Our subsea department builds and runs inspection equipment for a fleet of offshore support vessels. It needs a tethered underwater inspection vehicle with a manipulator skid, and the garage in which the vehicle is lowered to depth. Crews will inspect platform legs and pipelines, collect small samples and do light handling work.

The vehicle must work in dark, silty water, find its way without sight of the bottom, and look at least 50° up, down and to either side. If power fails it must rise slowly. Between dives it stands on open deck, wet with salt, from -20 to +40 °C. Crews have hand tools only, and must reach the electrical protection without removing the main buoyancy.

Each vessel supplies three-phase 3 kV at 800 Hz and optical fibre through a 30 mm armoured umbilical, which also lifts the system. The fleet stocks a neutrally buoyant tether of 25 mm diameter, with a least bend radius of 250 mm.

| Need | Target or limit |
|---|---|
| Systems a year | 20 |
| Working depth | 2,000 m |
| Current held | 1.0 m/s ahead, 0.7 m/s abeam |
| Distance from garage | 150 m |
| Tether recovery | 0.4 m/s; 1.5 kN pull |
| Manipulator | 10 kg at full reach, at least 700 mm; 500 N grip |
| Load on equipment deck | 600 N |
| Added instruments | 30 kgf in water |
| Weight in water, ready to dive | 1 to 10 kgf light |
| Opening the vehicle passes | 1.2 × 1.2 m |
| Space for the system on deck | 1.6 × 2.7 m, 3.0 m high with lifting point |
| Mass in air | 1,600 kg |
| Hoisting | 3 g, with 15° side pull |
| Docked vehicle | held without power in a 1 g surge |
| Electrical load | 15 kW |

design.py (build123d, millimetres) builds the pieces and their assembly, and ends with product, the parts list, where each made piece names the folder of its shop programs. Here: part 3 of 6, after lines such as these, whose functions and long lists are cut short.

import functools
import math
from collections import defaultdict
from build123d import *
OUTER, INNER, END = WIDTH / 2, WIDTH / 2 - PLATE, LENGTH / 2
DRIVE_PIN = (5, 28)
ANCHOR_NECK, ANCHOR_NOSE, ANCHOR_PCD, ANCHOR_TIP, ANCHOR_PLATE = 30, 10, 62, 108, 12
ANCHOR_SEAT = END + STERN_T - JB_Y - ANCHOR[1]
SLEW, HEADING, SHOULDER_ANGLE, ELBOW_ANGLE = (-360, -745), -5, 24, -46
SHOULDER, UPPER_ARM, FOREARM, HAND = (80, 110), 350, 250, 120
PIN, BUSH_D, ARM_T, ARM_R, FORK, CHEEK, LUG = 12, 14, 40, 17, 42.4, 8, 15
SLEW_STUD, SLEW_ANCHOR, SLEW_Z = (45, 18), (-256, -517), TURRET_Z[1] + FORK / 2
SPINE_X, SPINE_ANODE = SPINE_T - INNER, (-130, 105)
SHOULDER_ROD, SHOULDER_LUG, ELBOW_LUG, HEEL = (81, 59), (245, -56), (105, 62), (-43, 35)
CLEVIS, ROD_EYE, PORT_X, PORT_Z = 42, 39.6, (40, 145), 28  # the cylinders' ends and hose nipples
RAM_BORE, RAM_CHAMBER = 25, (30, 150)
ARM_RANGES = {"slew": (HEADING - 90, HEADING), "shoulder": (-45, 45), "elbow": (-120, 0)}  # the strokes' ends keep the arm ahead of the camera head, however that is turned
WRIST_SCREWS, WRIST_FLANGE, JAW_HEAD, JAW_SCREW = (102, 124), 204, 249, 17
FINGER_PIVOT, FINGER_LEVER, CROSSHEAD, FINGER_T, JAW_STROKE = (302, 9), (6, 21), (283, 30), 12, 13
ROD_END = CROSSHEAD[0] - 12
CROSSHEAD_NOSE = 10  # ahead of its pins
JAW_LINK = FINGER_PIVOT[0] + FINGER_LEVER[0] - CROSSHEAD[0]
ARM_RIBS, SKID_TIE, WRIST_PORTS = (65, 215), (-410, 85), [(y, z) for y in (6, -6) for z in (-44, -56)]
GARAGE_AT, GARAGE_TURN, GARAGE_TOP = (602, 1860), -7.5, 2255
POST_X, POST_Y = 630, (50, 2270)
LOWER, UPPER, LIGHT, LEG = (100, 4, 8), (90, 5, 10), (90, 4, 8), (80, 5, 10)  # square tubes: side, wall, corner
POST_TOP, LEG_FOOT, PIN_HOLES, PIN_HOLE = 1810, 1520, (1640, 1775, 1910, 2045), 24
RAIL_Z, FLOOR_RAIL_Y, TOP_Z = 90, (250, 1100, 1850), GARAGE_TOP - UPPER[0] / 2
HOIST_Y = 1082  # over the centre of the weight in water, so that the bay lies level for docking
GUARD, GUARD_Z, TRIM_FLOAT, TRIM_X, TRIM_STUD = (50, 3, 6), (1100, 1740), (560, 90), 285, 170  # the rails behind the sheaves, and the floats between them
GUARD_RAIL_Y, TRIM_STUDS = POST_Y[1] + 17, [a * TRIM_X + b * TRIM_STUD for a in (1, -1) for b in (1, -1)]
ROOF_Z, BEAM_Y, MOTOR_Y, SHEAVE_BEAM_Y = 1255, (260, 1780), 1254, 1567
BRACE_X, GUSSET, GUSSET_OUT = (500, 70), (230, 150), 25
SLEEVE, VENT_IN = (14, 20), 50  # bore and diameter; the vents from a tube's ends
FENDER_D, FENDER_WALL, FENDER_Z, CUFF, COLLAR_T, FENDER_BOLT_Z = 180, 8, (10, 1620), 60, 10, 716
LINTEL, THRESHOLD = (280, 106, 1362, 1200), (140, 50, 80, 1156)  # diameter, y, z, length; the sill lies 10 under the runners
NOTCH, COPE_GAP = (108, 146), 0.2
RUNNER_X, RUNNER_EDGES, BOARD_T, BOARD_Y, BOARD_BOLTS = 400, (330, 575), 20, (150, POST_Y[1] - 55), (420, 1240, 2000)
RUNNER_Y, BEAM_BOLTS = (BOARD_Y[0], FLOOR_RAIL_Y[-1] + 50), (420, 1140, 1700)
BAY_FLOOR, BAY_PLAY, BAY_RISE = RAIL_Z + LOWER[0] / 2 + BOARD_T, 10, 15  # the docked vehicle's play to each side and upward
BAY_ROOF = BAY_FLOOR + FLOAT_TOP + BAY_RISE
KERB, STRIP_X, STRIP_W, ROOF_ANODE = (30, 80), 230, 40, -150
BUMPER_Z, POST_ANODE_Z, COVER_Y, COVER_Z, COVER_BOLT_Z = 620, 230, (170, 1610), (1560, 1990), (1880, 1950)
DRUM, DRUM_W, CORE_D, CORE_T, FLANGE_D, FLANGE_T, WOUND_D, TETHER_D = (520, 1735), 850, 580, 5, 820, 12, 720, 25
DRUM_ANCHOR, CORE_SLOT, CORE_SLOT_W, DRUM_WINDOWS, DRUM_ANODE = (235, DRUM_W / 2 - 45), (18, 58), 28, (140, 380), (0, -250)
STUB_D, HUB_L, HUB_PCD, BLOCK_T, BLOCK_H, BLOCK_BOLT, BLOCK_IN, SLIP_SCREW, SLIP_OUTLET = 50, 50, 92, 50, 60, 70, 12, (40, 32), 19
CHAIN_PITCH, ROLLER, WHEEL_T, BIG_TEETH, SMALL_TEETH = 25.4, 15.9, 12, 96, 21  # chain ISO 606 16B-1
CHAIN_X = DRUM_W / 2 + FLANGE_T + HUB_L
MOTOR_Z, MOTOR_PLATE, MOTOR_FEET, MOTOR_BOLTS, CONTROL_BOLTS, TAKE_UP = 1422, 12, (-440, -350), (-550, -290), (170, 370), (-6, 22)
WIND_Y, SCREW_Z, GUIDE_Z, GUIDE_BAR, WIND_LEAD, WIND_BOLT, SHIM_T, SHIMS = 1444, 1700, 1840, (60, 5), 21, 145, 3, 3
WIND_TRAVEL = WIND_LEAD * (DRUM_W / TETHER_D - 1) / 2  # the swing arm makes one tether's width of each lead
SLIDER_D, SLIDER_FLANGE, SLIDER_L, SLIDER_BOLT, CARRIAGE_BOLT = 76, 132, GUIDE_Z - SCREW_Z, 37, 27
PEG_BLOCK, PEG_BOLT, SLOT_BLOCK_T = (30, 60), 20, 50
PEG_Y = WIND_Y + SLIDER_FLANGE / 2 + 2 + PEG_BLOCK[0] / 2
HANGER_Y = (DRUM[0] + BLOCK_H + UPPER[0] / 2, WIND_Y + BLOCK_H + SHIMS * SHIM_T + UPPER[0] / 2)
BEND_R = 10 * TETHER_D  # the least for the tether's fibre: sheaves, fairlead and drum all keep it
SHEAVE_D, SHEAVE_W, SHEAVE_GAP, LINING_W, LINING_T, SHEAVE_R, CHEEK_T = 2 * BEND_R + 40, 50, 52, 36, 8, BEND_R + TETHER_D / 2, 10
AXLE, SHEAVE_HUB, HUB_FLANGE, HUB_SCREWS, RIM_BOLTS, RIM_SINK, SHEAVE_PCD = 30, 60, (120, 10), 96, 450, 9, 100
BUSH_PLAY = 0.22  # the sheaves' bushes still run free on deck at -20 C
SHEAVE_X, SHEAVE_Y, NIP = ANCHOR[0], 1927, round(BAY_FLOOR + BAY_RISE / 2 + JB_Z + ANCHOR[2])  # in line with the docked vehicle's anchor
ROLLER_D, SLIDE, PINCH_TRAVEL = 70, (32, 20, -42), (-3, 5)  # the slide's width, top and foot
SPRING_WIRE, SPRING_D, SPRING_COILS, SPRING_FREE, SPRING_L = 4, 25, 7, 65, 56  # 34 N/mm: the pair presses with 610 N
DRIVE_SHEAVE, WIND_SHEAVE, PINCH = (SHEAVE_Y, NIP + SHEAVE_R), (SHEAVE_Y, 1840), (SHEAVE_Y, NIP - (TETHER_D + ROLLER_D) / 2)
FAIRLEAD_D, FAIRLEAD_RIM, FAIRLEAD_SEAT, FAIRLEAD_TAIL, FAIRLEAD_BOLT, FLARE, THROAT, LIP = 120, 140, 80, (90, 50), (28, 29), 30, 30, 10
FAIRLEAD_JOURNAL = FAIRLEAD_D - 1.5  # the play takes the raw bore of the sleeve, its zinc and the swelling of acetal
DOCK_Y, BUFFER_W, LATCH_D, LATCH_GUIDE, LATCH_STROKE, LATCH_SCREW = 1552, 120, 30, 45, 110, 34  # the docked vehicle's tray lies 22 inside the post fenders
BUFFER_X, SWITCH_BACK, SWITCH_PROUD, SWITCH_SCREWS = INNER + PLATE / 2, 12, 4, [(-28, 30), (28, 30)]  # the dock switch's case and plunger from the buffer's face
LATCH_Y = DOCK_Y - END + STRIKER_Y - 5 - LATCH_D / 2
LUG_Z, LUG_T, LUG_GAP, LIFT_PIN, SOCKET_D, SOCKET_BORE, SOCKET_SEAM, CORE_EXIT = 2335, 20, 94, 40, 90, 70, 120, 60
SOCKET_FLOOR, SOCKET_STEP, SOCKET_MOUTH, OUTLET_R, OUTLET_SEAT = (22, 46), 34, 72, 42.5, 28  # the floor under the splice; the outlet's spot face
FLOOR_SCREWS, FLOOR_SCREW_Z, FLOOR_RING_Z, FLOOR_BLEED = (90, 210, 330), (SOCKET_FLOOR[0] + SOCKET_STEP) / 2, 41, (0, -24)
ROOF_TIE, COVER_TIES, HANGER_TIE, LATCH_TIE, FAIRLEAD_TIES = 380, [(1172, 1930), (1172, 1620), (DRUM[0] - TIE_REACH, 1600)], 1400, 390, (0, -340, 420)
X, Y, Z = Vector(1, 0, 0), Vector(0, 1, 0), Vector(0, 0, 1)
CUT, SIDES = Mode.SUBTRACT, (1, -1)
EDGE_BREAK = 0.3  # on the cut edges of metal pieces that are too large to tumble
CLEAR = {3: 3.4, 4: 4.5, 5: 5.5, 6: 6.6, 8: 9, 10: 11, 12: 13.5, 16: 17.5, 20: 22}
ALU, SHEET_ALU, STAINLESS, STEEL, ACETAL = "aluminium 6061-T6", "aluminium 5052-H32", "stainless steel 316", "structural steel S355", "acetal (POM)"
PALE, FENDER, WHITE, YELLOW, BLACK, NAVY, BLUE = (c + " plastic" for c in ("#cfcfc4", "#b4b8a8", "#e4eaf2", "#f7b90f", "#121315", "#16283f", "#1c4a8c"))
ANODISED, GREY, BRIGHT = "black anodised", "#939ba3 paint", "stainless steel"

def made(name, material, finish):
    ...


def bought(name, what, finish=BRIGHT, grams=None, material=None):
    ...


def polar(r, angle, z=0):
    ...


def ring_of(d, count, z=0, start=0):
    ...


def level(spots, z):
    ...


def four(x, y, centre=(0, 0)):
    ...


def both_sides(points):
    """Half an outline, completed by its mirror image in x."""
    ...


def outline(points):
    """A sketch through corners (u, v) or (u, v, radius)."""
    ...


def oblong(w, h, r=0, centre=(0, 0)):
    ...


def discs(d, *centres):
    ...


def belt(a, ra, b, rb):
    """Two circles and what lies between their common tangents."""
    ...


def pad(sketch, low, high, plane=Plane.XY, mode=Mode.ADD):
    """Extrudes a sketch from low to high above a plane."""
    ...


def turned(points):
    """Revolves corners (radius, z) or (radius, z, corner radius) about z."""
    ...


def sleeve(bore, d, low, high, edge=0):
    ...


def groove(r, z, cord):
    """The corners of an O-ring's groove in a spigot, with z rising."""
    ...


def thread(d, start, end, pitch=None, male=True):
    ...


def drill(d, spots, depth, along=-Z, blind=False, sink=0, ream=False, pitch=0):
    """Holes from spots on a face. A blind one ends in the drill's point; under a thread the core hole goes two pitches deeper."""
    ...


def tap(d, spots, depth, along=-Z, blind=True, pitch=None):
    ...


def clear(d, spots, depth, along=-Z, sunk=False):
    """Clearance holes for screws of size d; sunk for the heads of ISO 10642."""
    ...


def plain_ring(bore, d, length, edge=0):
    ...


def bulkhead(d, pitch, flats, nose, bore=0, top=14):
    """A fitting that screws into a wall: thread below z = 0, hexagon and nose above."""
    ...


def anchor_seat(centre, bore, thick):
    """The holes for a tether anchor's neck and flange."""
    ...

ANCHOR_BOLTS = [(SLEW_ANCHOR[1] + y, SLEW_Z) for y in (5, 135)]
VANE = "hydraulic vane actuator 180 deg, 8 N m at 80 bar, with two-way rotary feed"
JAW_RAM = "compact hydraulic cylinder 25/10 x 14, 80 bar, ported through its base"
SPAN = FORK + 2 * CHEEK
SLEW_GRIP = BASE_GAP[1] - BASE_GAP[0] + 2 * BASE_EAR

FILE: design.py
@made("Slew anchor", ALU, ANODISED)
def make_slew_anchor():
    back = SPINE_X - SLEW_ANCHOR[0]
    with BuildPart() as p:
        pad(outline([(back, -12), (13, -12, 12), (13, 30, 20), (back + 28, 150, 10), (back, 150)]), -LUG / 2, LUG / 2)
        drill(PIN, [(0, 0, LUG / 2)], LUG, ream=True)
        tap(8, [(back, y - SLEW_ANCHOR[1], 0) for y, _ in ANCHOR_BOLTS], 18, X)
    return p.part


def shoulder_pin(grip):
    """Head above z = 0, a shank, then a relief and M10. The bar is strain-hardened (ASTM A276 S, 515 MPa): a stalled cylinder gives 225."""
    r, end = PIN / 2 - 0.02, -grip - 14.5
    with BuildPart() as p:
        turned([(0, 6), (9, 6), (10, 5), (10, 0), (r, 0), (r, 0.5 - grip), (r - 0.3, -grip), (3.9, -grip), (3.9, -grip - 2.5), (5, -grip - 2.5), (5, end + 1), (4, end), (0, end)])
        for s in SIDES:
            pad(oblong(6, 24, 0, (s * 11.5, 0)), 1.5, 6, mode=CUT)  # spanner flats
        thread(10, (0, 0, -grip - 2.5), (0, 0, end))
    return p.part


@made("Arm pin", STAINLESS, BRIGHT)
def make_arm_pin():
    return shoulder_pin(SPAN)


@made("Slew pin", STAINLESS, BRIGHT)
def make_slew_pin():
    return shoulder_pin(SLEW_GRIP)


@made("Clevis pin", STAINLESS, BRIGHT)
def make_clevis_pin():
    return shoulder_pin(CLEVIS)


@made("Yoke pin", STAINLESS, BRIGHT)
def make_yoke_pin():
    """About the cross pin that keeps it; its top stands out for pliers."""
    with BuildPart() as p:
        sleeve(0, PIN, -FORK - 19, 15, 0.8)
        drill(DRIVE_PIN[0], [(PIN / 2, 0, 0)], PIN, -X)
    return p.part


@bought("Arm bush", "flanged polymer plain bush 12 x 14 x 15", "grey plastic", material=ACETAL)
def make_arm_bush():
    with BuildPart() as p:
        turned([(PIN / 2 + 0.02, 1), (10, 1), (10, 0), (BUSH_D / 2 + 0.03, 0), (BUSH_D / 2 + 0.03, -14), (PIN / 2 + 0.02, -14)])
    return p.part


def between_pins(joint, angle):
    """A cylinder's length at an angle of its joint."""
    fixed, swung = {"slew": (Vector(SLEW_ANCHOR) - Vector(SLEW), SLEW_STUD), "shoulder": (Vector(SHOULDER_ROD) - Vector(SHOULDER), SHOULDER_LUG),
                    "elbow": (Vector(ELBOW_LUG) - X * UPPER_ARM, HEEL)}[joint]
    return (Vector(swung).rotate(Axis.Z, angle) - fixed).length


# Each cylinder is ordered to its joint's range, so that the piston's two ends of travel are the joint's stops.
RAM_ENDS = {joint: sorted(between_pins(joint, angle) for angle in ends) for joint, ends in ARM_RANGES.items()}
CYLINDERS = {joint: f"subsea hydraulic cylinder 25/12 x {out - shut:.0f}, {shut:.0f} shut, 80 bar, clevis and cross tube" for joint, (shut, out) in RAM_ENDS.items()}


def cylinder_barrel():
    """Along x from its clevis pin."""
    with BuildPart() as p:
        pad(outline([(-12, -12, 11), (26, -12), (26, 12), (-12, 12, 11)]), -CLEVIS / 2, CLEVIS / 2)
        pad(oblong(40, 30), -LUG / 2 - 0.2, LUG / 2 + 0.2, mode=CUT)
        pad(discs(35), 24, 165, Plane.YZ)
        pad(discs(10, *[(x, 0) for x in PORT_X]), -PORT_Z, 0)
        pad(discs(RAM_BORE), *RAM_CHAMBER, Plane.YZ, CUT)
        pad(discs(12.1), RAM_CHAMBER[1], 165, Plane.YZ, CUT)
        pad(discs(PIN), -CLEVIS / 2, CLEVIS / 2, mode=CUT)
    return p.part


def cylinder_rod(joint):
    """Along -x from its eye to its piston."""
    foot, head = (face - pins for face, pins in zip(RAM_CHAMBER, RAM_ENDS[joint]))
    with BuildPart() as p:
        pad(discs(21), -ROD_EYE / 2, ROD_EYE / 2)
        pad(discs(12), head, 0, Plane.YZ)
        pad(discs(RAM_BORE - 0.1), foot, head, Plane.YZ)
        pad(discs(BUSH_D), -ROD_EYE / 2, ROD_EYE / 2, mode=CUT)
    return p.part


@bought("Cylinder barrel", CYLINDERS["elbow"], ANODISED, 420)
def make_cylinder_barrel():
    return cylinder_barrel()


@bought("Cylinder rod", CYLINDERS["elbow"], BRIGHT, 260)
def make_cylinder_rod():
    return cylinder_rod("elbow")


@bought("Shoulder barrel", CYLINDERS["shoulder"], ANODISED, 420)
def make_shoulder_barrel():
    return cylinder_barrel()


@bought("Shoulder rod", CYLINDERS["shoulder"], BRIGHT, 300)
def make_shoulder_rod():
    return cylinder_rod("shoulder")


@bought("Slew barrel", CYLINDERS["slew"], ANODISED, 420)
def make_slew_barrel():
    return cylinder_barrel()


@bought("Slew rod", CYLINDERS["slew"], BRIGHT, 310)
def make_slew_rod():
    return cylinder_rod("slew")


@bought("Wrist actuator", VANE, ANODISED, 950)
def make_wrist_actuator():
    """Along x from the elbow."""
    with BuildPart() as p:
        pad(oblong(44, FORK, 3), 90, 138, Plane.YZ)
        pad(discs(68), 138, WRIST_FLANGE - 13, Plane.YZ)
        pad(oblong(26, 36, 4, (0, -45)), 150, 180, Plane.YZ)
        pad(discs(9, *WRIST_PORTS), 142, 150, Plane.YZ)
        pad(discs(25.1), 150, WRIST_FLANGE, Plane.YZ, CUT)
        tap(8, [(x, 0, FORK / 2) for x in WRIST_SCREWS], FORK, blind=False)
    return p.part


@bought("Wrist output", VANE, BRIGHT, 380)
def make_wrist_output():
    with BuildPart() as p:
        pad(discs(25), 150.1, WRIST_FLANGE, Plane.YZ)
        pad(discs(62), WRIST_FLANGE - 12.8, WRIST_FLANGE, Plane.YZ)
        tap(5, [(WRIST_FLANGE, y, z) for y, z in four(JAW_SCREW, JAW_SCREW)], 12.8, -X, blind=False)
    return p.part


@bought("Jaw cylinder", JAW_RAM, ANODISED, 300)
def make_jaw_cylinder():
    with BuildPart() as p:
        pad(oblong(46, 46, 5), WRIST_FLANGE, JAW_HEAD, Plane.YZ)
        pad(discs(10.1), WRIST_FLANGE + 6, JAW_HEAD, Plane.YZ, CUT)
        pad(discs(CLEAR[5], *four(JAW_SCREW, JAW_SCREW)), WRIST_FLANGE, JAW_HEAD, Plane.YZ, CUT)
    return p.part


@bought("Jaw rod", JAW_RAM, BRIGHT, 31)
def make_jaw_rod():
    with BuildPart() as p:
        pad(discs(10), WRIST_FLANGE + 6 + JAW_STROKE, ROD_END, Plane.YZ)
        tap(5, [(ROD_END, 0, 0)], 13, -X)
    return p.part


@made("Jaw head", ALU, ANODISED)
def make_jaw_head():
    with BuildPart() as p:
        pad(oblong(46, 46, 5), JAW_HEAD, JAW_HEAD + 8, Plane.YZ)
        pad(oblong(36, 24), JAW_HEAD + 8, FINGER_PIVOT[0] + 8, Plane.YZ)
        pad(oblong(36, FINGER_T + 0.4), JAW_HEAD + 8, FINGER_PIVOT[0] + 8, Plane.YZ, CUT)
        drill(11, [(JAW_HEAD, 0, 0)], 8, X)
        clear(5, [(JAW_HEAD, y, z) for y, z in four(JAW_SCREW, JAW_SCREW)], 8, X)
        drill(6, [(FINGER_PIVOT[0], s * FINGER_PIVOT[1], 12) for s in SIDES], 24, ream=True)
    return p.part


@made("Crosshead", STAINLESS, BRIGHT)
def make_crosshead():
    with BuildPart() as p:
        pad(belt((0, -CROSSHEAD[1]), 7, (0, CROSSHEAD[1]), 7), -FINGER_T / 2, FINGER_T / 2)
        back = ROD_END - CROSSHEAD[0]
        pad(outline([(-7, -22), (7, -22), (CROSSHEAD_NOSE, -7), (CROSSHEAD_NOSE, 7), (7, 22), (-7, 22), (back, 7), (back, -7)]), -FINGER_T / 2, FINGER_T / 2)
        drill(6.2, [(0, s * CROSSHEAD[1], FINGER_T / 2) for s in SIDES], FINGER_T, ream=True)
        clear(5, [(CROSSHEAD_NOSE, 0, 0)], CROSSHEAD_NOSE - back, -X, sunk=True)
    return p.part


@made("Finger", STAINLESS, BRIGHT)
def make_finger():
    """About its pivot; the tips meet on the forearm's axis, and the vee behind them takes a rope or a handle."""
    tip, axis = FOREARM + HAND - FINGER_PIVOT[0], -FINGER_PIVOT[1]
    with BuildPart() as p:
        pad(outline([(-9, -8, 7), (16, -8), (32, 4, 6), (50, axis), (tip, axis), (tip, axis + 6, 3), (38, 20, 20), (17, 18, 6), (12, 29, 6), (-2, 29, 6)]), -FINGER_T / 2, FINGER_T / 2)
        drill(6.2, level(((0, 0), FINGER_LEVER), FINGER_T / 2), FINGER_T, ream=True)
    return p.part


@made("Jaw link", STAINLESS, BRIGHT)
def make_jaw_link():
    with BuildPart() as p:
        pad(belt((0, 0), 7, (JAW_LINK, 0), 7), 0, 4)
        drill(6, [(0, 0, 4), (JAW_LINK, 0, 4)], 4, ream=True)
    return p.part


# ================================================================ garage frame; both weldments are hot-dip galvanised inside and out, then painted
LOW_HALF, UP_HALF = LOWER[0] / 2, UPPER[0] / 2
BRACE_RUNS = {"Roof brace": HOIST_Y - POST_Y[0] - UPPER[0], "Rear roof brace": POST_Y[1] - HOIST_Y - UPPER[0]}
WIND_Z = (SCREW_Z + GUIDE_Z) / 2
SLEEVED = {  # the sleeves that keep bolts from crushing a tube, and their heights across x and across y
    "Front post": ("Fender sleeve", (), [FENDER_BOLT_Z]), "Rear post": ("Lower sleeve", [POST_ANODE_Z], [BUMPER_Z]),
    "Side rail": ("Lower sleeve", BOARD_BOLTS, ()), "Floor rail": ("Lower sleeve", (), (-RUNNER_X, 0, RUNNER_X)),
    "Side beam": ("Upper sleeve", BEAM_BOLTS, ()), "Motor rail": ("Upper sleeve", (), (*MOTOR_BOLTS, ROOF_ANODE, *CONTROL_BOLTS)),
    "Latch rail": ("Upper sleeve", (), (-STRIP_X, STRIP_X)), "Fairlead rail": ("Upper sleeve", (), (-STRIP_X, STRIP_X)),
    "Drum hanger": ("Upper sleeve", COVER_BOLT_Z, [DRUM[1] + s * BLOCK_BOLT for s in SIDES]),
    "Wind hanger": ("Upper sleeve", COVER_BOLT_Z, [WIND_Z + s * WIND_BOLT for s in SIDES])}


@made("Lower sleeve", STEEL, GREY)
def make_lower_sleeve():
    return plain_ring(*SLEEVE, LOWER[0])


@made("Upper sleeve", STEEL, GREY)
def make_upper_sleeve():
    return plain_ring(*SLEEVE, UPPER[0])


@made("Fender sleeve", STEEL, GREY)
def make_fender_sleeve():
    """Reaches on through the post to the fender's wall."""
    return plain_ring(*SLEEVE, LOW_HALF + FENDER_D / 2 - FENDER_WALL - 0.8)


def square_tube(size, low, high, across_x=(), across_y=(), hole=SLEEVE[1] + 0.2):
    """Along z, with holes through both walls at the heights given."""
    side, wall, r = size
    with BuildPart() as p:
        pad(oblong(side, side, r), low, high)
        pad(oblong(side - 2 * wall, side - 2 * wall, r - wall), low, high, mode=CUT)
        for way, heights in ((X, across_x), (Y, across_y)):
            if heights:
                drill(hole, [way * (side / 2) + Z * z for z in heights], side, -way)
    return p.part


def vents(low, high):
    """A tube that is welded shut takes its zinc, floods and drains by a hole near each end"""
    return [low + VENT_IN, high - VENT_IN]


def closed_tube(name, size, low, high):
    _, across_x, across_y = SLEEVED[name]
    return square_tube(size, low, high, across_x, [*across_y, *vents(low, high)])


CROSS_ENDS, SIDE_ENDS, HANGER_ENDS = (UP_HALF - POST_X, POST_X - UP_HALF), (POST_Y[0] + UP_HALF, POST_Y[1] - UP_HALF), (ROOF_Z + UP_HALF, TOP_Z - UP_HALF)


@made("Front post", STEEL, GREY)
def make_front_post():
    tube = square_tube(LOWER, 0, POST_TOP, *SLEEVED["Front post"][1:])
    with BuildPart() as p:
        add(tube)
        clear(20, [(0, LOW_HALF, PIN_HOLES[1])], LOWER[0], -Y)
    return p.part


@made("Rear post", STEEL, "#4d5666 paint")
def make_rear_post():
    tube = square_tube(LOWER, 0, POST_TOP, *SLEEVED["Rear post"][1:])
    with BuildPart() as p:
        add(tube)
        clear(20, [(0, LOW_HALF, PIN_HOLES[1])], LOWER[0], -Y)
    return p.part


@made("Side rail", STEEL, GREY)
def make_side_rail():
    return closed_tube("Side rail", LOWER, POST_Y[0] + LOW_HALF, POST_Y[1] - LOW_HALF)


@made("Floor rail", STEEL, GREY)
def make_floor_rail():
    return closed_tube("Floor rail", LOWER, LOW_HALF - POST_X, POST_X - LOW_HALF)


@made("Guard rail", STEEL, "#4d5666 paint")
def make_guard_rail():  # two join the rear posts, and stand 110 proud of the tether on its sheaves
    ends = (LOW_HALF - POST_X, POST_X - LOW_HALF)
    return square_tube(GUARD, *ends, across_y=[*TRIM_STUDS, *vents(*ends)], hole=CLEAR[12])


@bought("Trim float", "syntactic buoyancy block 560 x 90 x 590, 2000 m grade", BLACK, 11400, "resin")
def make_trim_float():  # the pair lifts the stern in water and weighs on it in air, so that one lift point serves both
    height = GUARD_Z[1] - GUARD_Z[0] - GUARD[0] - 4  # washers pack it under the upper rail
    with BuildPart() as p:
        pad(oblong(*TRIM_FLOAT, 10, (0, GUARD[0] / 2 - 5 - TRIM_FLOAT[1] / 2)), 0, height)
        clear(12, [(s * TRIM_STUD, 0, height) for s in SIDES], height)
    return p.part

@made("Upper post", STEEL, GREY)
def make_upper_post():
    """Enters the lower post with 6 to spare all round. It is pinned at its lowest setting: the hole below raises the bay for a taller skid, those above only vent it."""
    return square_tube(LEG, LEG_FOOT, TOP_Z - UP_HALF, across_y=PIN_HOLES, hole=PIN_HOLE)


LEG_SHIM = LOW_HALF - LOWER[1] - LEG[0] / 2


@made("Leg shim", "PP", FENDER)
def make_leg_shim():  # slipped in once the legs stand, and planed to the gap
    with BuildPart() as p:
        pad(oblong(56, 130, 8), 0, LEG_SHIM)
        pad(discs(PIN_HOLE), 0, LEG_SHIM, mode=CUT)
    return p.part


@made("Top end rail", STEEL, GREY)
def make_top_end_rail():
    return square_tube(LIGHT, 3 - POST_X - UP_HALF, POST_X + UP_HALF - 3)


@made("Rail cap", STEEL, GREY)
def make_rail_cap():
    with BuildPart() as p:
        pad(oblong(LIGHT[0], LIGHT[0], LIGHT[2]), 0, 3)
        pad(discs(12), 0, 3, mode=CUT)  # lets the rail flood
    return p.part


@made("Top side rail", STEEL, GREY)
def make_top_side_rail():
    return square_tube(LIGHT, *SIDE_ENDS, across_y=vents(*SIDE_ENDS))


@made("Lift rail", STEEL, GREY)
def make_lift_rail():
    tube = square_tube(UPPER, *CROSS_ENDS, across_y=vents(*CROSS_ENDS))
    with BuildPart() as p:
        add(tube)
        tap(5, [(0, UP_HALF, ROOF_TIE)], UPPER[1], -Y, blind=False)
    return p.part


@made("Latch rail", STEEL, GREY)
def make_latch_rail():
    tube = closed_tube("Latch rail", LIGHT, *CROSS_ENDS)
    with BuildPart() as p:
        add(tube)
        drill(LATCH_GUIDE, [(0, UP_HALF, 0)], LIGHT[0], -Y)
        tap(5, [(0, UP_HALF, LATCH_TIE)], LIGHT[1], -Y, blind=False)
    return p.part


@made("Fairlead rail", STEEL, GREY)
def make_fairlead_rail():
    tube = closed_tube("Fairlead rail", LIGHT, *CROSS_ENDS)
    with BuildPart() as p:
        add(tube)
        for out, z in zip((Y, X, X), FAIRLEAD_TIES):
            tap(5, [out * UP_HALF + Z * z], LIGHT[1], -out, blind=False)
    return p.part


@made("Motor rail", STEEL, GREY)
def make_motor_rail():  # vented sideways, as a bolt stands near its end
    return square_tube(LIGHT, *CROSS_ENDS, vents(*CROSS_ENDS), SLEEVED["Motor rail"][2])


def brace_cut(name):
    """A roof brace's mitre and length."""
    inward = BRACE_X[0] - BRACE_X[1]
    return math.degrees(math.atan(inward / BRACE_RUNS[name])), math.hypot(inward, BRACE_RUNS[name])


def roof_brace(name):
    angle, length = brace_cut(name)
    tube = square_tube(LIGHT, -length / 2 - 40, length / 2 + 40, across_y=vents(-length / 2, length / 2))
    with BuildPart() as p:
        add(tube)
        for s in SIDES:
            split(bisect_by=Plane((0, 0, s * length / 2), z_dir=Z.rotate(Axis.Y, -angle) * -s))
    return p.part


@made("Roof brace", STEEL, GREY)
def make_roof_brace():
    return roof_brace("Roof brace")


@made("Rear roof brace", STEEL, GREY)
def make_rear_roof_brace():
    return roof_brace("Rear roof brace")


@made("Drum hanger", STEEL, GREY)
def make_drum_hanger():
    tube = closed_tube("Drum hanger", LIGHT, *HANGER_ENDS)
    with BuildPart() as p:
        add(tube)
        tap(5, [(-UP_HALF, 0, HANGER_TIE)], LIGHT[1], X, blind=False)
    return p.part


@made("Wind hanger", STEEL, GREY)
def make_wind_hanger():
    return closed_tube("Wind hanger", LIGHT, *HANGER_ENDS)


@made("Side beam", STEEL, GREY)
def make_side_beam():
    return square_tube(LIGHT, *BEAM_Y, *SLEEVED["Side beam"][1:])


@bought("Frame anode", "zinc disc anode 125 x 25", "zinc", material="zinc")
def make_frame_anode():  # its seat is left unpainted
    return plain_ring(CLEAR[12], 125, 25, 5)


@made("Gusset", STEEL, GREY)
def make_gusset():
    with BuildPart() as p:
        pad(outline([(0, 0), (GUSSET[0], 0), (GUSSET[0], 20), (30, GUSSET[1]), (0, GUSSET[1])]), -4, 4)
    return p.part


@made("Lift lug", STEEL, GREY)
def make_lift_lug():  # the pair leaves the socket 4 of play
    with BuildPart() as p:
        pad(outline(both_sides([(35, GARAGE_TOP), (50, LUG_Z - 20, 50), (50, LUG_Z + 50, 45)])), -LUG_T / 2, LUG_T / 2)
        pad(discs(LIFT_PIN + 1, (0, LUG_Z)), -LUG_T / 2, LUG_T / 2, mode=CUT)
    return p.part


LIFT_GRIP = LUG_GAP + 2 * LUG_T + 2
KEEPER_Z = -LIFT_GRIP - 36


@made("Lift pin", STAINLESS, BRIGHT)
def make_lift_pin():  # only its plain shank bears: 125 MPa at 3 g and 15 degrees of side lead; a cross pin keeps its nut
    r, neck, end = LIFT_PIN / 2, -LIFT_GRIP - 4, KEEPER_Z - 10
    with BuildPart() as p:
        turned([(0, 12), (26, 12), (27, 11), (27, 0), (r, 0), (r, 2 - LIFT_GRIP), (r - 1, -LIFT_GRIP), (8.2, -LIFT_GRIP), (8.2, neck), (10, neck), (10, end + 2), (8, end), (0, end)])
        for s in SIDES:
            pad(oblong(10, 60, 0, (s * 28, 0)), 3, 12, mode=CUT)  # spanner flats
        thread(20, (0, 0, neck), (0, 0, end))
        drill(DRIVE_PIN[0], [(10, 0, KEEPER_Z)], 20, -X, ream=True)
    return p.part


@bought("Pin washer", "wide washer ISO 7094 M20, A4", material=STAINLESS)
def make_pin_washer():
    return plain_ring(22, 72, 6)


@made("Socket barrel", STAINLESS, BRIGHT)
def make_socket_barrel():  # bored wider below the floor's seat, so that the O-ring passes the pin's holes unsqueezed
    r, bore, mouth = SOCKET_D / 2, SOCKET_BORE / 2, SOCKET_MOUTH / 2
    with BuildPart() as p:
        turned([(mouth + 1, -55), (r, -55), (r, SOCKET_SEAM), (bore, SOCKET_SEAM), (bore, SOCKET_STEP + 2), (mouth, SOCKET_STEP), (mouth, -54)])
        pad(discs(OUTLET_SEAT, (0, CORE_EXIT)), -r, -OUTLET_R, Plane.XZ, CUT)
        drill(LIFT_PIN + 0.5, [(r, 0, 0)], SOCKET_D, -X)
        tap(16, [(0, OUTLET_R, CORE_EXIT)], 10, -Y, blind=False, pitch=1.5)
        for angle in FLOOR_SCREWS:
            clear(4, [polar(r, angle, FLOOR_SCREW_Z)], r - bore, polar(-1, angle), sunk=True)
    return p.part


@made("Socket floor", ACETAL, BLACK)
def make_socket_floor():  # shuts the splice chamber above the lift pin; air and spare resin leave by its bleed hole
    (low, high), r, rim = SOCKET_FLOOR, SOCKET_BORE / 2 - 0.15, SOCKET_MOUTH / 2 - 0.15
    with BuildPart() as p:
        turned([(0, low), (rim, low), (rim, SOCKET_STEP), (r, SOCKET_STEP + 2), *((min(u, r), z) for u, z in groove(SOCKET_BORE / 2, FLOOR_RING_Z, 2.5)), (r, high - 1), (r - 0.6, high), (0, high)])
        tap(5, [(*FLOOR_BLEED, low)], 8, Z)
        drill(3, [(*FLOOR_BLEED, low)], high - low, Z)
        for angle in FLOOR_SCREWS:
            tap(4, [polar(rim, angle, FLOOR_SCREW_Z)], 12.5, polar(-1, angle))
    return p.part


@bought("Splice potting", "polyurethane cable-jointing resin, 6 kV, for subsea splices, poured, 0.3 l", "#8a5a1c plastic", 320, "resin")
def make_splice_potting():  # with the socket upside down it is cast round the spliced cores and fibre, from the armour's resin to the floor, and leaves no void
    with BuildPart() as p:
        sleeve(0, SOCKET_BORE - 0.04, SOCKET_FLOOR[1], SOCKET_SEAM)
        pad(discs(16.1, (0, CORE_EXIT)), -OUTLET_R, 10 - OUTLET_R, Plane.XZ, CUT)
    return p.part


@made("Umbilical socket", STAINLESS, BRIGHT)
def make_umbilical_socket():  # the armour of the 30 mm cable is broomed and potted in a cone 5 diameters long and 2.3 wide
    r, bore = SOCKET_D / 2, SOCKET_BORE / 2
    with BuildPart() as p:
        turned([(bore, 0), (r, 0), (r, 30), (32, 175, 3), (16, 175, 10), (16, 150)])
    return p.part


@bought("Umbilical outlet", "moulded subsea penetrator, 4 cores 3.6 kV and fibre, M16x1.5", grams=60, material=STAINLESS)
def make_umbilical_outlet():
    return bulkhead(16, 1.5, 22, 18)


@made("Latch guide", STEEL, GREY)
def make_latch_guide():  # welded through the rail; its flange takes the actuator and the frame's earth screw
    r, bore, foot = LATCH_GUIDE / 2 - 0.1, LATCH_D / 2 + 0.3, -UPPER[0] - 12
    with BuildPart() as p:
        turned([(bore, foot), (r - 1, foot), (r, foot + 1), (r, -12), (44, -12), (44, 0), (bore + 1, 0), (bore, -1)])
        tap(6, ring_of(2 * LATCH_SCREW, 4)[:3], 12, blind=False)
    return p.part


LATCH = "subsea linear actuator 24 V 30 W, 110 stroke, 500 N, self-locking lead screw, end switches, 30 mm bolt of strain-hardened stainless bar, yield 400 MPa or more"


@bought("Latch actuator", LATCH, ANODISED, 1400)
def make_latch_actuator():
    with BuildPart() as p:
        pad(oblong(84, 50, 8), 0, 8)
        pad(discs(50), 8, 230)
        pad(discs(14, (0, 160)), -33, 0, Plane.YZ)
        pad(discs(LATCH_D + 0.1), 0, 135, mode=CUT)
        clear(6, [(s * LATCH_SCREW, 0, 8) for s in SIDES], 8)
    return p.part


@bought("Latch bolt", LATCH, BRIGHT, 1250)
def make_latch_bolt():  # drops into the docked vehicle's shackle well, 5 ahead of its striker and 43 past its top
    with BuildPart() as p:
        turned([(0, -100), (LATCH_D / 2 - 4, -100), (LATCH_D / 2, -94), (LATCH_D / 2, 135), (0, 135)])
    return p.part


# ================================================================ fenders and boards
@made("Post fender", "PP", FENDER)
def make_post_fender():
    r = FENDER_D / 2
    with BuildPart() as p:
        sleeve(FENDER_D - 2 * FENDER_WALL, FENDER_D, *FENDER_Z)
        pad(oblong(NOTCH[0], 2 * NOTCH[1], 12), -r, 0, Plane.XZ, CUT)  # straddles the side rail
        pad(discs(50, (0, FENDER_BOLT_Z)), 0, r, Plane.XZ, CUT)
        clear(12, [(0, r, FENDER_BOLT_Z)], FENDER_WALL + 1, -Y)
    return p.part


@made("Fender cuff", "PP", FENDER)
def make_fender_cuff():
    return plain_ring(FENDER_D - 2 * FENDER_WALL, FENDER_D, CUFF)


@made("Fender collar", "PP", FENDER)
def make_fender_collar():
    with BuildPart() as p:
        pad(discs(FENDER_D - 6), 0, COLLAR_T)
        pad(oblong(LOWER[0] + 1, LOWER[0] + 1, LOWER[2]), 0, COLLAR_T, mode=CUT)
    return p.part


def cross_fender(d, y, z, length):
    """Along x, coped at both ends to the post fenders."""
    with BuildPart() as p:
        pad(discs(d), -length / 2, length / 2, Plane.YZ)
        pad(discs(d - 2 * FENDER_WALL), -length / 2, length / 2, Plane.YZ, CUT)
        pad(discs(FENDER_D + 2 * COPE_GAP, *[(s * POST_X, POST_Y[0] - y) for s in SIDES]), -d, d, mode=CUT)
        drill(12, [(0, 0, -d / 2)], FENDER_WALL + 1, Z)  # lets it flood and drain
    return p.part


@made("Lintel fender", "PP", FENDER)
def make_lintel_fender():
    return cross_fender(*LINTEL)


@made("Sill fender", "PP", FENDER)
def make_sill_fender():
    return cross_fender(*THRESHOLD)


def board(low, high, bolts, start, end):
    """Along x, from low to high about its line of bolts."""
    with BuildPart() as p:
        pad(outline([(start, low, 15), (end, low, 15), (end, high, 15), (start, high, 15)]), 0, BOARD_T)
        clear(12, [(x, 0, BOARD_T) for x in bolts], BOARD_T, sunk=True)
        clear(12, [(x, 0, 0) for x in bolts], BOARD_T, Z, sunk=True)
    return p.part


@made("Runner", "PP", FENDER)
def make_runner():
    return board(*(x - RUNNER_X for x in RUNNER_EDGES), FLOOR_RAIL_Y, *RUNNER_Y)


@made("Bay kerb", "PP", FENDER)
def make_bay_kerb():  # welded on a runner, it gathers the skid from the entrance's width and centres it
    (w, h), face, edge, start = KERB, OUTER + BAY_PLAY, RUNNER_EDGES[1], BOARD_Y[0] + 15
    with BuildPart() as p:
        pad(outline([(edge - w, start, 10), (edge, start), (face + w, start + 350, 300), (face + w, DOCK_Y), (face, DOCK_Y), (face, start + 350, 300)]), -h / 2, h / 2)
    return p.part


@made("Roof strip", "PP", FENDER)
def make_roof_strip():  # keeps the buoyant vehicle down in line with the fairlead, and its float off the steel
    low, high, heel = BAY_ROOF, ROOF_Z - UP_HALF, LATCH_Y - 80
    with BuildPart() as p:
        pad(outline([(heel - 180, low + 55, 10), (heel, low, 150), (SHEAVE_BEAM_Y + UP_HALF, low), (SHEAVE_BEAM_Y + UP_HALF, high), (heel, high, 100), (heel - 180, high + 45, 10)]), -STRIP_W / 2, STRIP_W / 2)
        clear(12, [(y, low, 0) for y in (LATCH_Y, SHEAVE_BEAM_Y)], high - low, Y, sunk=True)
    return p.part


@made("Kick board", "PP", PALE)
def make_kick_board():
    return board(-80, 145, BOARD_BOLTS, *BOARD_Y)


@made("Guide board", "PP", FENDER)
def make_guide_board():
    return board(-180, 40, BEAM_BOLTS, *BEAM_Y)


@made("Rear bumper", "PP", WHITE)
def make_rear_bumper():
    with BuildPart() as p:
        pad(oblong(2 * POST_X + 160, 105), 0, 40)
        clear(12, [(s * POST_X, 0, 40) for s in SIDES], 40, sunk=True)
    return p.part


@made("Dock buffer", "PP", WHITE)
def make_dock_buffer():  # stops a side plate's stern with the striker just behind the latch
    with BuildPart() as p:
        pad(outline(both_sides([(BUFFER_W / 2, DOCK_Y, 15), (BUFFER_W / 2, POST_Y[1] - LOW_HALF - 40)])), 0, 40)
        tap(6, [(x, DOCK_Y + SWITCH_BACK + y, 40) for x, y in SWITCH_SCREWS], 22)
    return p.part


DOCK_SWITCH = "subsea plunger limit switch 24 V 1 A, spring return, trips at 1.5 of its 8 travel, 300 bar"


@bought("Dock switch", DOCK_SWITCH, ANODISED, 240)
def make_dock_switch():  # a side plate's stern trips it 2.5 before the buffer, inside the 5 in which the latch bolt clears the striker
    with BuildPart() as p:
        pad(oblong(72, 30, 5, (0, SWITCH_SCREWS[0][1])), 0, 6)
        pad(oblong(36, 75, 3, (0, 37.5)), 0, 36)
        pad(discs(14, (0, 60)), 36, 44)
        pad(discs(12.1, (0, 18)), -20, 0, Plane.XZ, CUT)
        pad(discs(16.1, (0, 18)), -25 - 2 * SWITCH_PROUD, -20, Plane.XZ, CUT)
        clear(6, level(SWITCH_SCREWS, 6), 6)
    return p.part


@bought("Dock plunger", DOCK_SWITCH, BRIGHT, 50)
def make_dock_plunger():
    tip = SWITCH_BACK + SWITCH_PROUD
    with BuildPart() as p:
        for d, low, high in ((16, -25, -20), (12, -20, tip), (28, tip - 5, tip)):
            pad(discs(d, (0, 18)), low, high, Plane.XZ)
    return p.part


@made("Winch cover", "PP", WHITE)
def make_winch_cover():
    with BuildPart() as p:
        pad(outline([(y, z, 20) for y, z in ((COVER_Y[0], COVER_Z[0]), (COVER_Y[1], COVER_Z[0]), (COVER_Y[1], COVER_Z[1]), (COVER_Y[0], COVER_Z[1]))]), 0, 10)
        pad(discs(160, DRUM), 0, 10, mode=CUT)
        clear(12, [(y, z, 10) for y in HANGER_Y for z in COVER_BOLT_Z], 10)
        tap(5, level(COVER_TIES, 10), 10, blind=False)
    return p.part


@made("Slip ring guard", "PP", WHITE)
def make_slip_ring_guard():  # stands 12 proud of the slip ring, and inside the fenders' width
    return plain_ring(FENDER_D - 2 * FENDER_WALL, FENDER_D, 30)


# ================================================================ winch
@made("Drum core", SHEET_ALU, GREY)
def make_drum_core():
    with BuildPart() as p:
        sleeve(CORE_D - 2 * CORE_T, CORE_D, -DRUM_W / 2, DRUM_W / 2)
        slot = Plane.XZ.rotated((0, 0, CORE_SLOT[0])) * oblong(4 * CORE_T, CORE_SLOT_W, 0, (CORE_D / 2, DRUM_ANCHOR[1]))
        revolve(slot, Axis.Z, CORE_SLOT[1] - CORE_SLOT[0], mode=CUT)
    return p.part


@made("Drum flange", SHEET_ALU, GREY)
def make_drum_flange():
    with BuildPart() as p:
        pad(discs(FLANGE_D), 0, FLANGE_T)
        pad(discs(STUB_D + 0.5), 0, FLANGE_T, mode=CUT)
        pad(discs(DRUM_WINDOWS[0], *ring_of(DRUM_WINDOWS[1], 6)), 0, FLANGE_T, mode=CUT)
        chamfer(p.edges().filter_by(GeomType.CIRCLE), EDGE_BREAK)
        tap(8, [(*DRUM_ANODE, FLANGE_T)], FLANGE_T, blind=False)
        tap(10, ring_of(HUB_PCD, 6, FLANGE_T), FLANGE_T, blind=False)
    return p.part


@made("Anchor lug", SHEET_ALU, GREY)
def make_anchor_lug():  # welded into the corner of core and flange, it takes the pull off the splice
    half = DRUM_W / 2 - DRUM_ANCHOR[1]
    wall = math.sqrt((CORE_D / 2 - CORE_T) ** 2 - (ANCHOR_PLATE / 2) ** 2) - DRUM_ANCHOR[0]
    with BuildPart() as p:
        pad(outline(both_sides([(half, -half), (half, wall)])), 0, ANCHOR_PLATE)
        anchor_seat((0, 0), ANCHOR_NECK + 1, ANCHOR_PLATE)
    return p.part


STUB_SHOULDER = POST_X - BLOCK_IN - BLOCK_T / 2 - 0.5 - DRUM_W / 2 - FLANGE_T
STUB_L = STUB_SHOULDER + BLOCK_T - 1


@made("Drum stub", ALU, "hard anodised aluminium")
def make_drum_stub():
    r = STUB_D / 2
    with BuildPart() as p:
        turned([(0, -10), (r - 1, -10), (r, -9), (r, 0), (58, 0), (58, HUB_L), (32, HUB_L), (32, STUB_SHOULDER - 1), (31, STUB_SHOULDER), (r - 0.1, STUB_SHOULDER), (r - 0.1, STUB_L - 1), (r - 1, STUB_L), (0, STUB_L)])
        drill(24, [(0, 0, STUB_L)], STUB_L + 10)
        clear(10, ring_of(HUB_PCD, 6, 0), HUB_L, Z)
        drill(5, [(18, 0, STUB_L)], 10, blind=True)  # drives the slip ring's rotor
    return p.part


@bought("Wound tether", "neutrally buoyant ROV tether 25 mm, 3 x 4 mm2 3 kV, fibre and aramid, 200 m", "#e0b012 plastic", 100000, "TPU")
def make_wound_tether():
    r, count = WOUND_D / 2 - 1.5, DRUM_W // TETHER_D
    with BuildPart() as p:
        with BuildSketch(Plane.XZ):
            with BuildLine():
                Polyline((r, -DRUM_W / 2), (CORE_D / 2, -DRUM_W / 2), (CORE_D / 2, DRUM_W / 2), (r, DRUM_W / 2))
                for z in (k * TETHER_D - DRUM_W / 2 for k in range(count)):
                    ThreePointArc((r, z), (WOUND_D / 2, z + TETHER_D / 2), (r, z + TETHER_D))
            make_face()
        revolve(axis=Axis.Z)
        tip = ANCHOR_PLATE / 2 + ANCHOR_TIP - ANCHOR_SEAT
        revolve(Plane.YZ.offset(tip) * discs(TETHER_D, DRUM_ANCHOR), Axis((tip, DRUM_ANCHOR[0] - SHEAVE_R, 0), -Z), 55)  # from the anchor out through the core
    return p.part


def pitch_radius(teeth):
    return CHAIN_PITCH / 2 / math.sin(math.pi / teeth)


def sprocket(teeth):
    """Roller seats with straight flanks, on a blank 6 over the pitch radius."""
    r = pitch_radius(teeth)
    gap = belt((r, 0), ROLLER / 2 + 0.1, (r + 14, 0), ROLLER / 2 + 6)
    with BuildSketch() as sketch:
        Circle(r + 6)
        with PolarLocations(0, teeth):
            add(gap, mode=CUT)
    return sketch.sketch


def plate_wheel(teeth, *windows):
    pad(sprocket(teeth), 0, WHEEL_T)
    for window in (discs(64.5), *windows):
        pad(window, 0, WHEEL_T, mode=CUT)
    clear(10, ring_of(HUB_PCD, 6, WHEEL_T), WHEEL_T)


@made("Chain wheel", STAINLESS, "black paint")
def make_chain_wheel():
    with BuildPart() as p:
        plate_wheel(BIG_TEETH, discs(210, *ring_of(480, 6)))  # lightening holes
    return p.part


@made("Timing wheel", STAINLESS, "black paint")
def make_timing_wheel():
    with BuildPart() as p:
        plate_wheel(SMALL_TEETH)
    return p.part


def keyed(low, high, play=0.0, mode=Mode.ADD):
    """A shaft end with its key to DIN 6885, or the bore for it."""
    pad(discs(AXLE if play else AXLE - 0.04), low, high, mode=mode)
    pad(oblong(8 + 4 * play, 8 + play, 0, (AXLE / 2 - 1, 0)), low, high, mode=mode)


@bought("Hub sprocket", "sprocket 16B-1, 21 teeth, bore 30 with keyway, stainless", grams=2400)
def make_hub_sprocket():
    with BuildPart() as p:
        pad(sprocket(SMALL_TEETH), 0, WHEEL_T)
        pad(discs(64), WHEEL_T, 40)
        keyed(0, 40, 0.04, CUT)
        tap(8, [(-32, 0, 28)], 18, X, blind=False)
    return p.part


def chain(teeth, centre):
    a, b = pitch_radius(teeth), pitch_radius(SMALL_TEETH)
    with BuildPart() as p:
        pad(belt(DRUM, a + 11, centre, b + 11), -8, WHEEL_T + 8)
        pad(belt(DRUM, a - 10, centre, b - 10), -8, WHEEL_T + 8, mode=CUT)
        pad(belt(DRUM, a + 6.1, centre, b + 6.1), -1, WHEEL_T + 1, mode=CUT)
    return p.part


@bought("Drive chain", "roller chain 16B-1, stainless, 126 links", "#15191a paint", 8600)
def make_drive_chain():  # 2 of slack as drawn
    return chain(BIG_TEETH, (MOTOR_Y, MOTOR_Z))


@bought("Timing chain", "roller chain 16B-1, stainless, 94 links", "#15191a paint", 6400)
def make_timing_chain():  # 5 of slack as drawn
    return chain(SMALL_TEETH, (WIND_Y, SCREW_Z))


def pillow(half, bolt, bores, floor, aside=0):
    """A bearing block with its foot toward x."""
    foot = BLOCK_H - 30
    shape = [(-42, half, 30), (foot, half, 9), (foot, bolt + 20, 4), (BLOCK_H, bolt + 20)]
    pad(outline([*shape, *((q[0], -q[1], *q[2:]) for q in reversed(shape))]), -BLOCK_T / 2, BLOCK_T / 2)
    pad(bores, floor, BLOCK_T / 2, mode=CUT)
    clear(12, [(BLOCK_H, s * bolt, aside) for s in SIDES], 30, -X)


@made("Drum bearing", ACETAL, BLACK)
def make_drum_bearing():
    with BuildPart() as p:
        pillow(48, BLOCK_BOLT, discs(STUB_D), -BLOCK_T / 2, BLOCK_IN)
        tap(6, [(SLIP_SCREW[0], s * SLIP_SCREW[1], BLOCK_T / 2) for s in SIDES], 18)
    return p.part


def wind_bores():
    return discs(AXLE + 0.2, (0, SCREW_Z - WIND_Z)) + discs(GUIDE_BAR[0] + 0.3, (0, GUIDE_Z - WIND_Z))


def wind_bearing(hand):
    """Blind bores locate the screw and the guide bar."""
    bores = wind_bores().rotate(Axis.Z, hand)
    with BuildPart() as p:
        pillow(115, WIND_BOLT, bores, -10)
    return p.part


@made("Wind bearing", ACETAL, BLACK)
def make_wind_bearing():
    return wind_bearing(0)


@made("Port wind bearing", ACETAL, BLACK)
def make_port_wind_bearing():
    return wind_bearing(180)


@made("Bearing shim", ACETAL, BLACK)
def make_bearing_shim():  # taken out one by one as the timing chain wears
    with BuildPart() as p:
        pad(oblong(BLOCK_T, 2 * WIND_BOLT + 40, 4), 0, SHIM_T)
        clear(12, [(0, s * WIND_BOLT, SHIM_T) for s in SIDES], SHIM_T)
    return p.part


SLIP_RING = "oil-filled slip ring, 4 x 3 kV 10 A, with fibre rotary joint"
DRUM_MOTOR = "oil-filled geared motor 400 V 1.5 kW with brake, worm gearbox 20:1, 150 N m at 70 rpm, and two-cam rotary limit switch"
SHEAVE_MOTOR = "oil-filled geared torque motor 400 V 370 W, gearbox 56:1, 90 N m at 24 rpm, with length counter"
WIND_SCREW = "self-reversing lead screw 40 x 21, duplex stainless, with follower nut"
WIND_END = POST_X + 9.8


@bought("Slip ring", SLIP_RING, ANODISED, 2300)
def make_slip_ring():
    with BuildPart() as p:
        turned([(24, 0), (58, 0), (58, 8), (44, 8), (44, 60, 5), (0, 60), (0, 40), (24, 40)])
        pad(discs(18, (0, SLIP_OUTLET)), 40, 54, Plane.XZ)
        clear(6, [(SLIP_SCREW[0], s * SLIP_SCREW[1], 8) for s in SIDES], 8)
    return p.part


@bought("Slip ring rotor", SLIP_RING, BRIGHT, 500)
def make_slip_ring_rotor():
    with BuildPart() as p:
        turned([(0, -20), (11.9, -20), (11.9, -1.5), (23.9, -1.5), (23.9, 39.9), (0, 39.9)])
        pad(discs(4.9, (18, 0)), -9, 0)
    return p.part


@made("Motor plate", STEEL, GREY)
def make_motor_plate():  # its slots set the drive chain's sag and take up 1% of wear
    with BuildPart() as p:
        pad(oblong(MOTOR_BOLTS[1] - MOTOR_BOLTS[0] + 50, 130, 10, (sum(MOTOR_BOLTS) / 2, 0)), 0, MOTOR_PLATE)
        for x in MOTOR_BOLTS:
            pad(belt((x, -TAKE_UP[1]), SLEEVE[0] / 2, (x, -TAKE_UP[0]), SLEEVE[0] / 2), 0, MOTOR_PLATE, mode=CUT)
        clear(12, [(x, 0, 0) for x in MOTOR_FEET], MOTOR_PLATE, Z, sunk=True)
    return p.part


@bought("Drum motor", DRUM_MOTOR, "#2a3340 paint", 31000)
def make_drum_motor():  # in the garage's axes, about the output's axis
    middle, foot = sum(MOTOR_FEET) / 2, ROOF_Z + UP_HALF + MOTOR_PLATE - MOTOR_Z
    with BuildPart() as p:
        pad(outline(both_sides([(75, foot), (75, 80, 50)])), middle - 70, middle + 70, Plane.YZ)
        pad(discs(150, (middle, -20)), -360, -75, Plane.XZ)
        pad(discs(18, (200, -20)), middle, middle + 85, Plane.YZ)
        pad(discs(40.1), middle - 70, middle, Plane.YZ, CUT)
        tap(12, [(x, 0, foot) for x in MOTOR_FEET], 24, Z)
    return p.part


@bought("Drum motor shaft", DRUM_MOTOR, BRIGHT, 1100)
def make_drum_motor_shaft():
    with BuildPart() as p:
        pad(discs(40), 0.1 - CHAIN_X - sum(MOTOR_FEET) / 2, 0)
        keyed(0, 42)
    return p.part


@bought("Wind screw", WIND_SCREW, BRIGHT, 10500)
def make_wind_screw():
    with BuildPart() as p:
        pad(discs(AXLE), -WIND_END, WIND_END)
        pad(discs(40), -CHAIN_X, CHAIN_X)
        keyed(CHAIN_X, CHAIN_X + 40)
    return p.part


def carriage_holes(bolt):
    clear(8, [(s * bolt, s * bolt, SHEAVE_GAP / 2) for s in SIDES], SHEAVE_GAP)


@bought("Wind nut", WIND_SCREW, "bronze", 1900)
def make_wind_nut():
    with BuildPart() as p:
        pad(oblong(76, 76, 6), -SHEAVE_GAP / 2, SHEAVE_GAP / 2)
        pad(discs(40.2), -SHEAVE_GAP / 2, SHEAVE_GAP / 2, mode=CUT)
        carriage_holes(CARRIAGE_BOLT)
    return p.part


@made("Wind slider", ACETAL, BLACK)
def make_wind_slider():  # as long as its distance from the screw, so that it cannot cock
    bore = GUIDE_BAR[0] / 2 + 0.2
    with BuildPart() as p:
        half = [(SLIDER_FLANGE / 2, SHEAVE_GAP / 2), (SLIDER_D / 2, SHEAVE_GAP / 2), (SLIDER_D / 2, SLIDER_L / 2 - 1), (SLIDER_D / 2 - 1, SLIDER_L / 2), (bore + 1, SLIDER_L / 2), (bore, SLIDER_L / 2 - 1)]
        turned([*half, *((r, -z) for r, z in reversed(half))])
        carriage_holes(SLIDER_BOLT)
    return p.part


@made("Guide bar", STAINLESS, BRIGHT)
def make_guide_bar():  # takes the swing arm's thrust in line, so the screw only traverses: 2.2 kN at rated pull, 63 MPa, 1.4 of sag
    d, wall = GUIDE_BAR
    with BuildPart() as p:
        sleeve(d - 2 * wall, d, -WIND_END, WIND_END)
    return p.part


@bought("Stop collar", "clamp collar 60 x 82 x 19, stainless", grams=360)
def make_stop_collar():
    return plain_ring(GUIDE_BAR[0], 82, 19, 1)


CARRIAGE_BOLTS = [(WIND_Y + s * bolt, z + s * bolt) for z, bolt in ((SCREW_Z, CARRIAGE_BOLT), (GUIDE_Z, SLIDER_BOLT)) for s in SIDES] + [(PEG_Y, GUIDE_Z + s * PEG_BOLT) for s in SIDES]
PEG_FACE = PEG_Y + PEG_BLOCK[0] / 2


@made("Carriage plate", ALU, ANODISED)
def make_carriage_plate():
    with BuildPart() as p:
        pad(outline([(WIND_Y - 60, SCREW_Z - 48, 15), (WIND_Y + 50, SCREW_Z - 48, 15), (PEG_FACE - 2, GUIDE_Z - 40, 40), (PEG_FACE - 2, GUIDE_Z + 60, 25), (WIND_Y - 60, GUIDE_Z + 60, 40)]), 0, CHEEK_T)
        pad(discs(42, (WIND_Y, SCREW_Z)), 0, CHEEK_T, mode=CUT)
        pad(discs(SLIDER_D + 1, (WIND_Y, GUIDE_Z)), 0, CHEEK_T, mode=CUT)
        clear(8, level(CARRIAGE_BOLTS, CHEEK_T), CHEEK_T)
    return p.part


@made("Peg block", STAINLESS, BRIGHT)
def make_peg_block():  # the swing arm slides on its face
    with BuildPart() as p:
        pad(oblong(*PEG_BLOCK), -SHEAVE_GAP / 2, SHEAVE_GAP / 2)
        clear(8, [(0, s * PEG_BOLT, SHEAVE_GAP / 2) for s in SIDES], SHEAVE_GAP)
        clear(12, [(-PEG_BLOCK[0] / 2, 0, 0)], PEG_BLOCK[0], X, sunk=True)
    return p.part


@made("Peg sleeve", STAINLESS, BRIGHT)
def make_peg_sleeve():
    return plain_ring(13, SLEEVE[1], SLOT_BLOCK_T + 0.5)


# The swing arm carries both sheaves in one plane, and turns about the line on which the tether leaves. The tether thus never runs askew.
SLOT_Z = (GUIDE_Z - 2, NIP + math.hypot(GUIDE_Z - NIP, WIND_TRAVEL - SHEAVE_X) + 2)
SLOT_BOLTS = [(PEG_FACE + 0.2 + SLOT_BLOCK_T / 2, z) for z in (GUIDE_Z - 30, GUIDE_Z + 110)]
FAIRLEAD_Y = SHEAVE_BEAM_Y + UP_HALF
ARM_HEEL = FAIRLEAD_Y + FAIRLEAD_SEAT + 0.5 + LIP
FAIRLEAD_BOLTS = [(ARM_HEEL + FAIRLEAD_BOLT[0], NIP + s * FAIRLEAD_BOLT[1]) for s in SIDES]
ARM_SPACERS = [tuple(Vector(WIND_SHEAVE) + polar(SHEAVE_R + 30, 60))[:2], (SHEAVE_Y, (DRIVE_SHEAVE[1] + WIND_SHEAVE[1]) / 2)]  # the first keeps a slack tether in its groove
ARM_ANODE = (SHEAVE_Y - 110, NIP + 90)


@made("Slot block", ACETAL, BLACK)
def make_slot_block():
    r, t = SLEEVE[1] / 2 + 0.15, SLOT_BLOCK_T / 2
    with BuildPart() as p:
        pad(outline(both_sides([(SHEAVE_GAP / 2, SLOT_BOLTS[0][1] - 15), (SHEAVE_GAP / 2, SLOT_BOLTS[1][1] + 15)])), -t, t)
        pad(belt((0, SLOT_Z[0]), r, (0, SLOT_Z[1]), r), -t, t, mode=CUT)
        clear(8, [(SHEAVE_GAP / 2, z, 0) for _, z in SLOT_BOLTS], SHEAVE_GAP, -X)
    return p.part


@made("Fairlead hanger", STEEL, "black paint")
def make_fairlead_hanger():  # laps the whole depth of its rail; 73 MPa at the winch's peak pull
    with BuildPart() as p:
        pad(outline(both_sides([(50, 0), (50, ROOF_Z + UP_HALF - NIP)])), 0, 25)
        pad(discs(FAIRLEAD_RIM + 50), 0, 25)
        pad(discs(FAIRLEAD_RIM + 0.4), 0, 25, mode=CUT)
    return p.part


@made("Fairlead sleeve", STEEL, "black paint")
def make_fairlead_sleeve():
    return plain_ring(FAIRLEAD_D, FAIRLEAD_RIM, FAIRLEAD_SEAT)


@made("Fairlead", ACETAL, BLACK)
def make_fairlead():  # a bell mouth for 30 degrees of lead any way, and the swing arm's journal
    r, throat, tail, heel = FAIRLEAD_JOURNAL / 2, THROAT / 2, FAIRLEAD_TAIL[0] / 2, ARM_HEEL - FAIRLEAD_Y
    end, run = heel + FAIRLEAD_TAIL[1], BEND_R * math.tan(math.radians(FLARE / 2)) + 5
    mouth = polar(run, 90 - FLARE)
    with BuildPart() as p:
        turned([(throat + mouth.X, -LIP, 6), (FAIRLEAD_RIM / 2, -LIP, 3), (FAIRLEAD_RIM / 2, -0.3), (r, -0.3), (r, heel - 1), (r - 1, heel), (tail, heel), (tail, end), (throat + 1, end), (throat, end - 1), (throat, mouth.Y - LIP, BEND_R)])
        for s in SIDES:
            pad(oblong(30, 2 * tail, 0, (s * (SHEAVE_GAP / 2 + 15), 0)), heel, end, mode=CUT)
        clear(8, [(SHEAVE_GAP / 2, z - NIP, y - FAIRLEAD_Y) for y, z in FAIRLEAD_BOLTS], SHEAVE_GAP, -X)
    return p.part


@made("Thrust ring", ACETAL, BLACK)
def make_thrust_ring():
    return plain_ring(FAIRLEAD_JOURNAL + 0.5, FAIRLEAD_RIM + 10, LIP)


def spring_seat(z, way):
    """The corners of a tongue that enters a spring, from right to left."""
    return both_sides([(6, z), (6, z + 8 * way, 2)])


def swing_cheek(bush):
    (y, low), (_, high), (width, top, foot) = DRIVE_SHEAVE, WIND_SHEAVE, SLIDE
    nose, sole = PEG_FACE + 4, PINCH[1] + foot - SPRING_L - 25
    pad(outline([(ARM_HEEL, NIP - 70, 4), (y - 80, NIP - 70, 40), (y - 45, sole, 20), (y + 45, sole, 20), (y + 65, low, 100), (y + 65, high + 50, 60), (nose, SLOT_BOLTS[1][1] + 25, 15),
                 (nose, SLOT_BOLTS[0][1] - 20, 15), (y - 65, high - 130, 80), (y - 65, low, 100), (ARM_HEEL, NIP + 70, 4)]), 0, CHEEK_T)
    pad(belt(WIND_SHEAVE, 50, ARM_SPACERS[0], 22), 0, CHEEK_T)
    for window in (oblong(200, 80, 30, (nose + 152, high + 10)), *(oblong(70, 260, 30, (y, ARM_SPACERS[1][1] + s * 165)) for s in SIDES)):
        pad(window, 0, CHEEK_T, mode=CUT)
    side = [(SPRING_D / 2 + 1, foot - SPRING_L), (SPRING_D / 2 + 1, foot - PINCH_TRAVEL[1]), (width / 2 + 0.2, foot - PINCH_TRAVEL[1]), (width / 2 + 0.2, top - PINCH_TRAVEL[0])]
    pad(Pos(*PINCH) * outline([*both_sides(side), *spring_seat(foot - SPRING_L, 1)[::-1]]), 0, CHEEK_T, mode=CUT)
    pad(discs(bush + 4, DRIVE_SHEAVE), 0, CHEEK_T, mode=CUT)
    pad(discs(AXLE + 4, WIND_SHEAVE), 0, CHEEK_T, mode=CUT)
    clear(8, level(SLOT_BOLTS + FAIRLEAD_BOLTS, CHEEK_T), CHEEK_T)
    clear(10, level(ARM_SPACERS, CHEEK_T), CHEEK_T)


@made("Sheave cheek", ALU, ANODISED)
def make_sheave_cheek():
    with BuildPart() as p:
        swing_cheek(AXLE)
        tap(8, [(*ARM_ANODE, CHEEK_T)], CHEEK_T, blind=False)
    return p.part


@made("Motor cheek", ALU, ANODISED)
def make_motor_cheek():
    with BuildPart() as p:
        swing_cheek(40)
        tap(8, [Vector(DRIVE_SHEAVE) + q for q in ring_of(SHEAVE_PCD, 4, CHEEK_T, 45)], CHEEK_T, blind=False)
    return p.part


def cheek_bush(shaft):
    r, bore = shaft / 2, (shaft + BUSH_PLAY) / 2
    with BuildPart() as p:
        turned([(bore, 0.8), (r + 6, 0.8), (r + 6, 0), (r + 2.04, 0), (r + 2.04, -CHEEK_T), (bore, -CHEEK_T)])
    return p.part


@bought("Sheave bush", "flanged polymer plain bush 30 x 34 x 11", "grey plastic", material=ACETAL)
def make_sheave_bush():
    return cheek_bush(AXLE)


@bought("Motor bush", "flanged polymer plain bush 40 x 44 x 11", "grey plastic", material=ACETAL)
def make_motor_bush():
    return cheek_bush(40)

@made("Sheave half", ACETAL, BLACK)
def make_sheave_half():
    """Outer face on z = 0. The two halves of a sheave clamp its lining."""
    r, t, land, seat = SHEAVE_D / 2, SHEAVE_W / 2, (SHEAVE_W - LINING_W) / 2, (SHEAVE_W - HUB_FLANGE[1]) / 2
    bore, recess = SHEAVE_HUB / 2 + 0.05, HUB_FLANGE[0] / 2 + 0.5
    with BuildPart() as p:
        turned([(bore, 0), (r, 0), (r, land), (BEND_R - LINING_T, land), (BEND_R - LINING_T, t), (recess, t), (recess, seat), (bore, seat)])
        pad(discs(135, *ring_of(320, 6)), 0, t, mode=CUT)
        clear(6, ring_of(RIM_BOLTS, 6, t, 30), t - RIM_SINK + 1)
        drill(16, ring_of(RIM_BOLTS, 6, 0, 30), RIM_SINK, Z)
        clear(8, ring_of(HUB_SCREWS, 3, 0, 30), t, Z, sunk=True)
    return p.part


@bought("Sheave lining", "rubber sheave liner ring 484 x 36 for 25 mm cable, 70 Shore A", "black rubber", 930, "rubber NBR")
def make_sheave_lining():  # wet, at a friction of 0.5, the nip passes 260 N beyond the roller's drag and the quarter wrap makes 570 of it, against the motor's 343
    half = LINING_W / 2 + 0.3
    with BuildPart() as p:
        sleeve(2 * (BEND_R - LINING_T), 2 * SHEAVE_R - 3, -half, half)
        Torus(SHEAVE_R, TETHER_D / 2, mode=CUT)
    return p.part


def sheave_hub(end):
    """Its flange lies between the halves; end is the profile from the boss inward."""
    r, t, (d, thick) = SHEAVE_HUB / 2, SHEAVE_W / 2, HUB_FLANGE
    half = [(d / 2, thick / 2), (r, thick / 2), (r, t - 1), (r - 1, t), *end]
    turned([*half, *((u, -z) for u, z in reversed(half))])
    tap(8, ring_of(HUB_SCREWS, 6, thick / 2, 30), thick, blind=False)


@made("Sheave hub", STAINLESS, BRIGHT)
def make_sheave_hub():
    with BuildPart() as p:
        sheave_hub([(AXLE / 2 + 0.5, SHEAVE_W / 2), (AXLE / 2, SHEAVE_W / 2 - 0.5)])
        keyed(-SHEAVE_W / 2, SHEAVE_W / 2, 0.1, CUT)
    return p.part
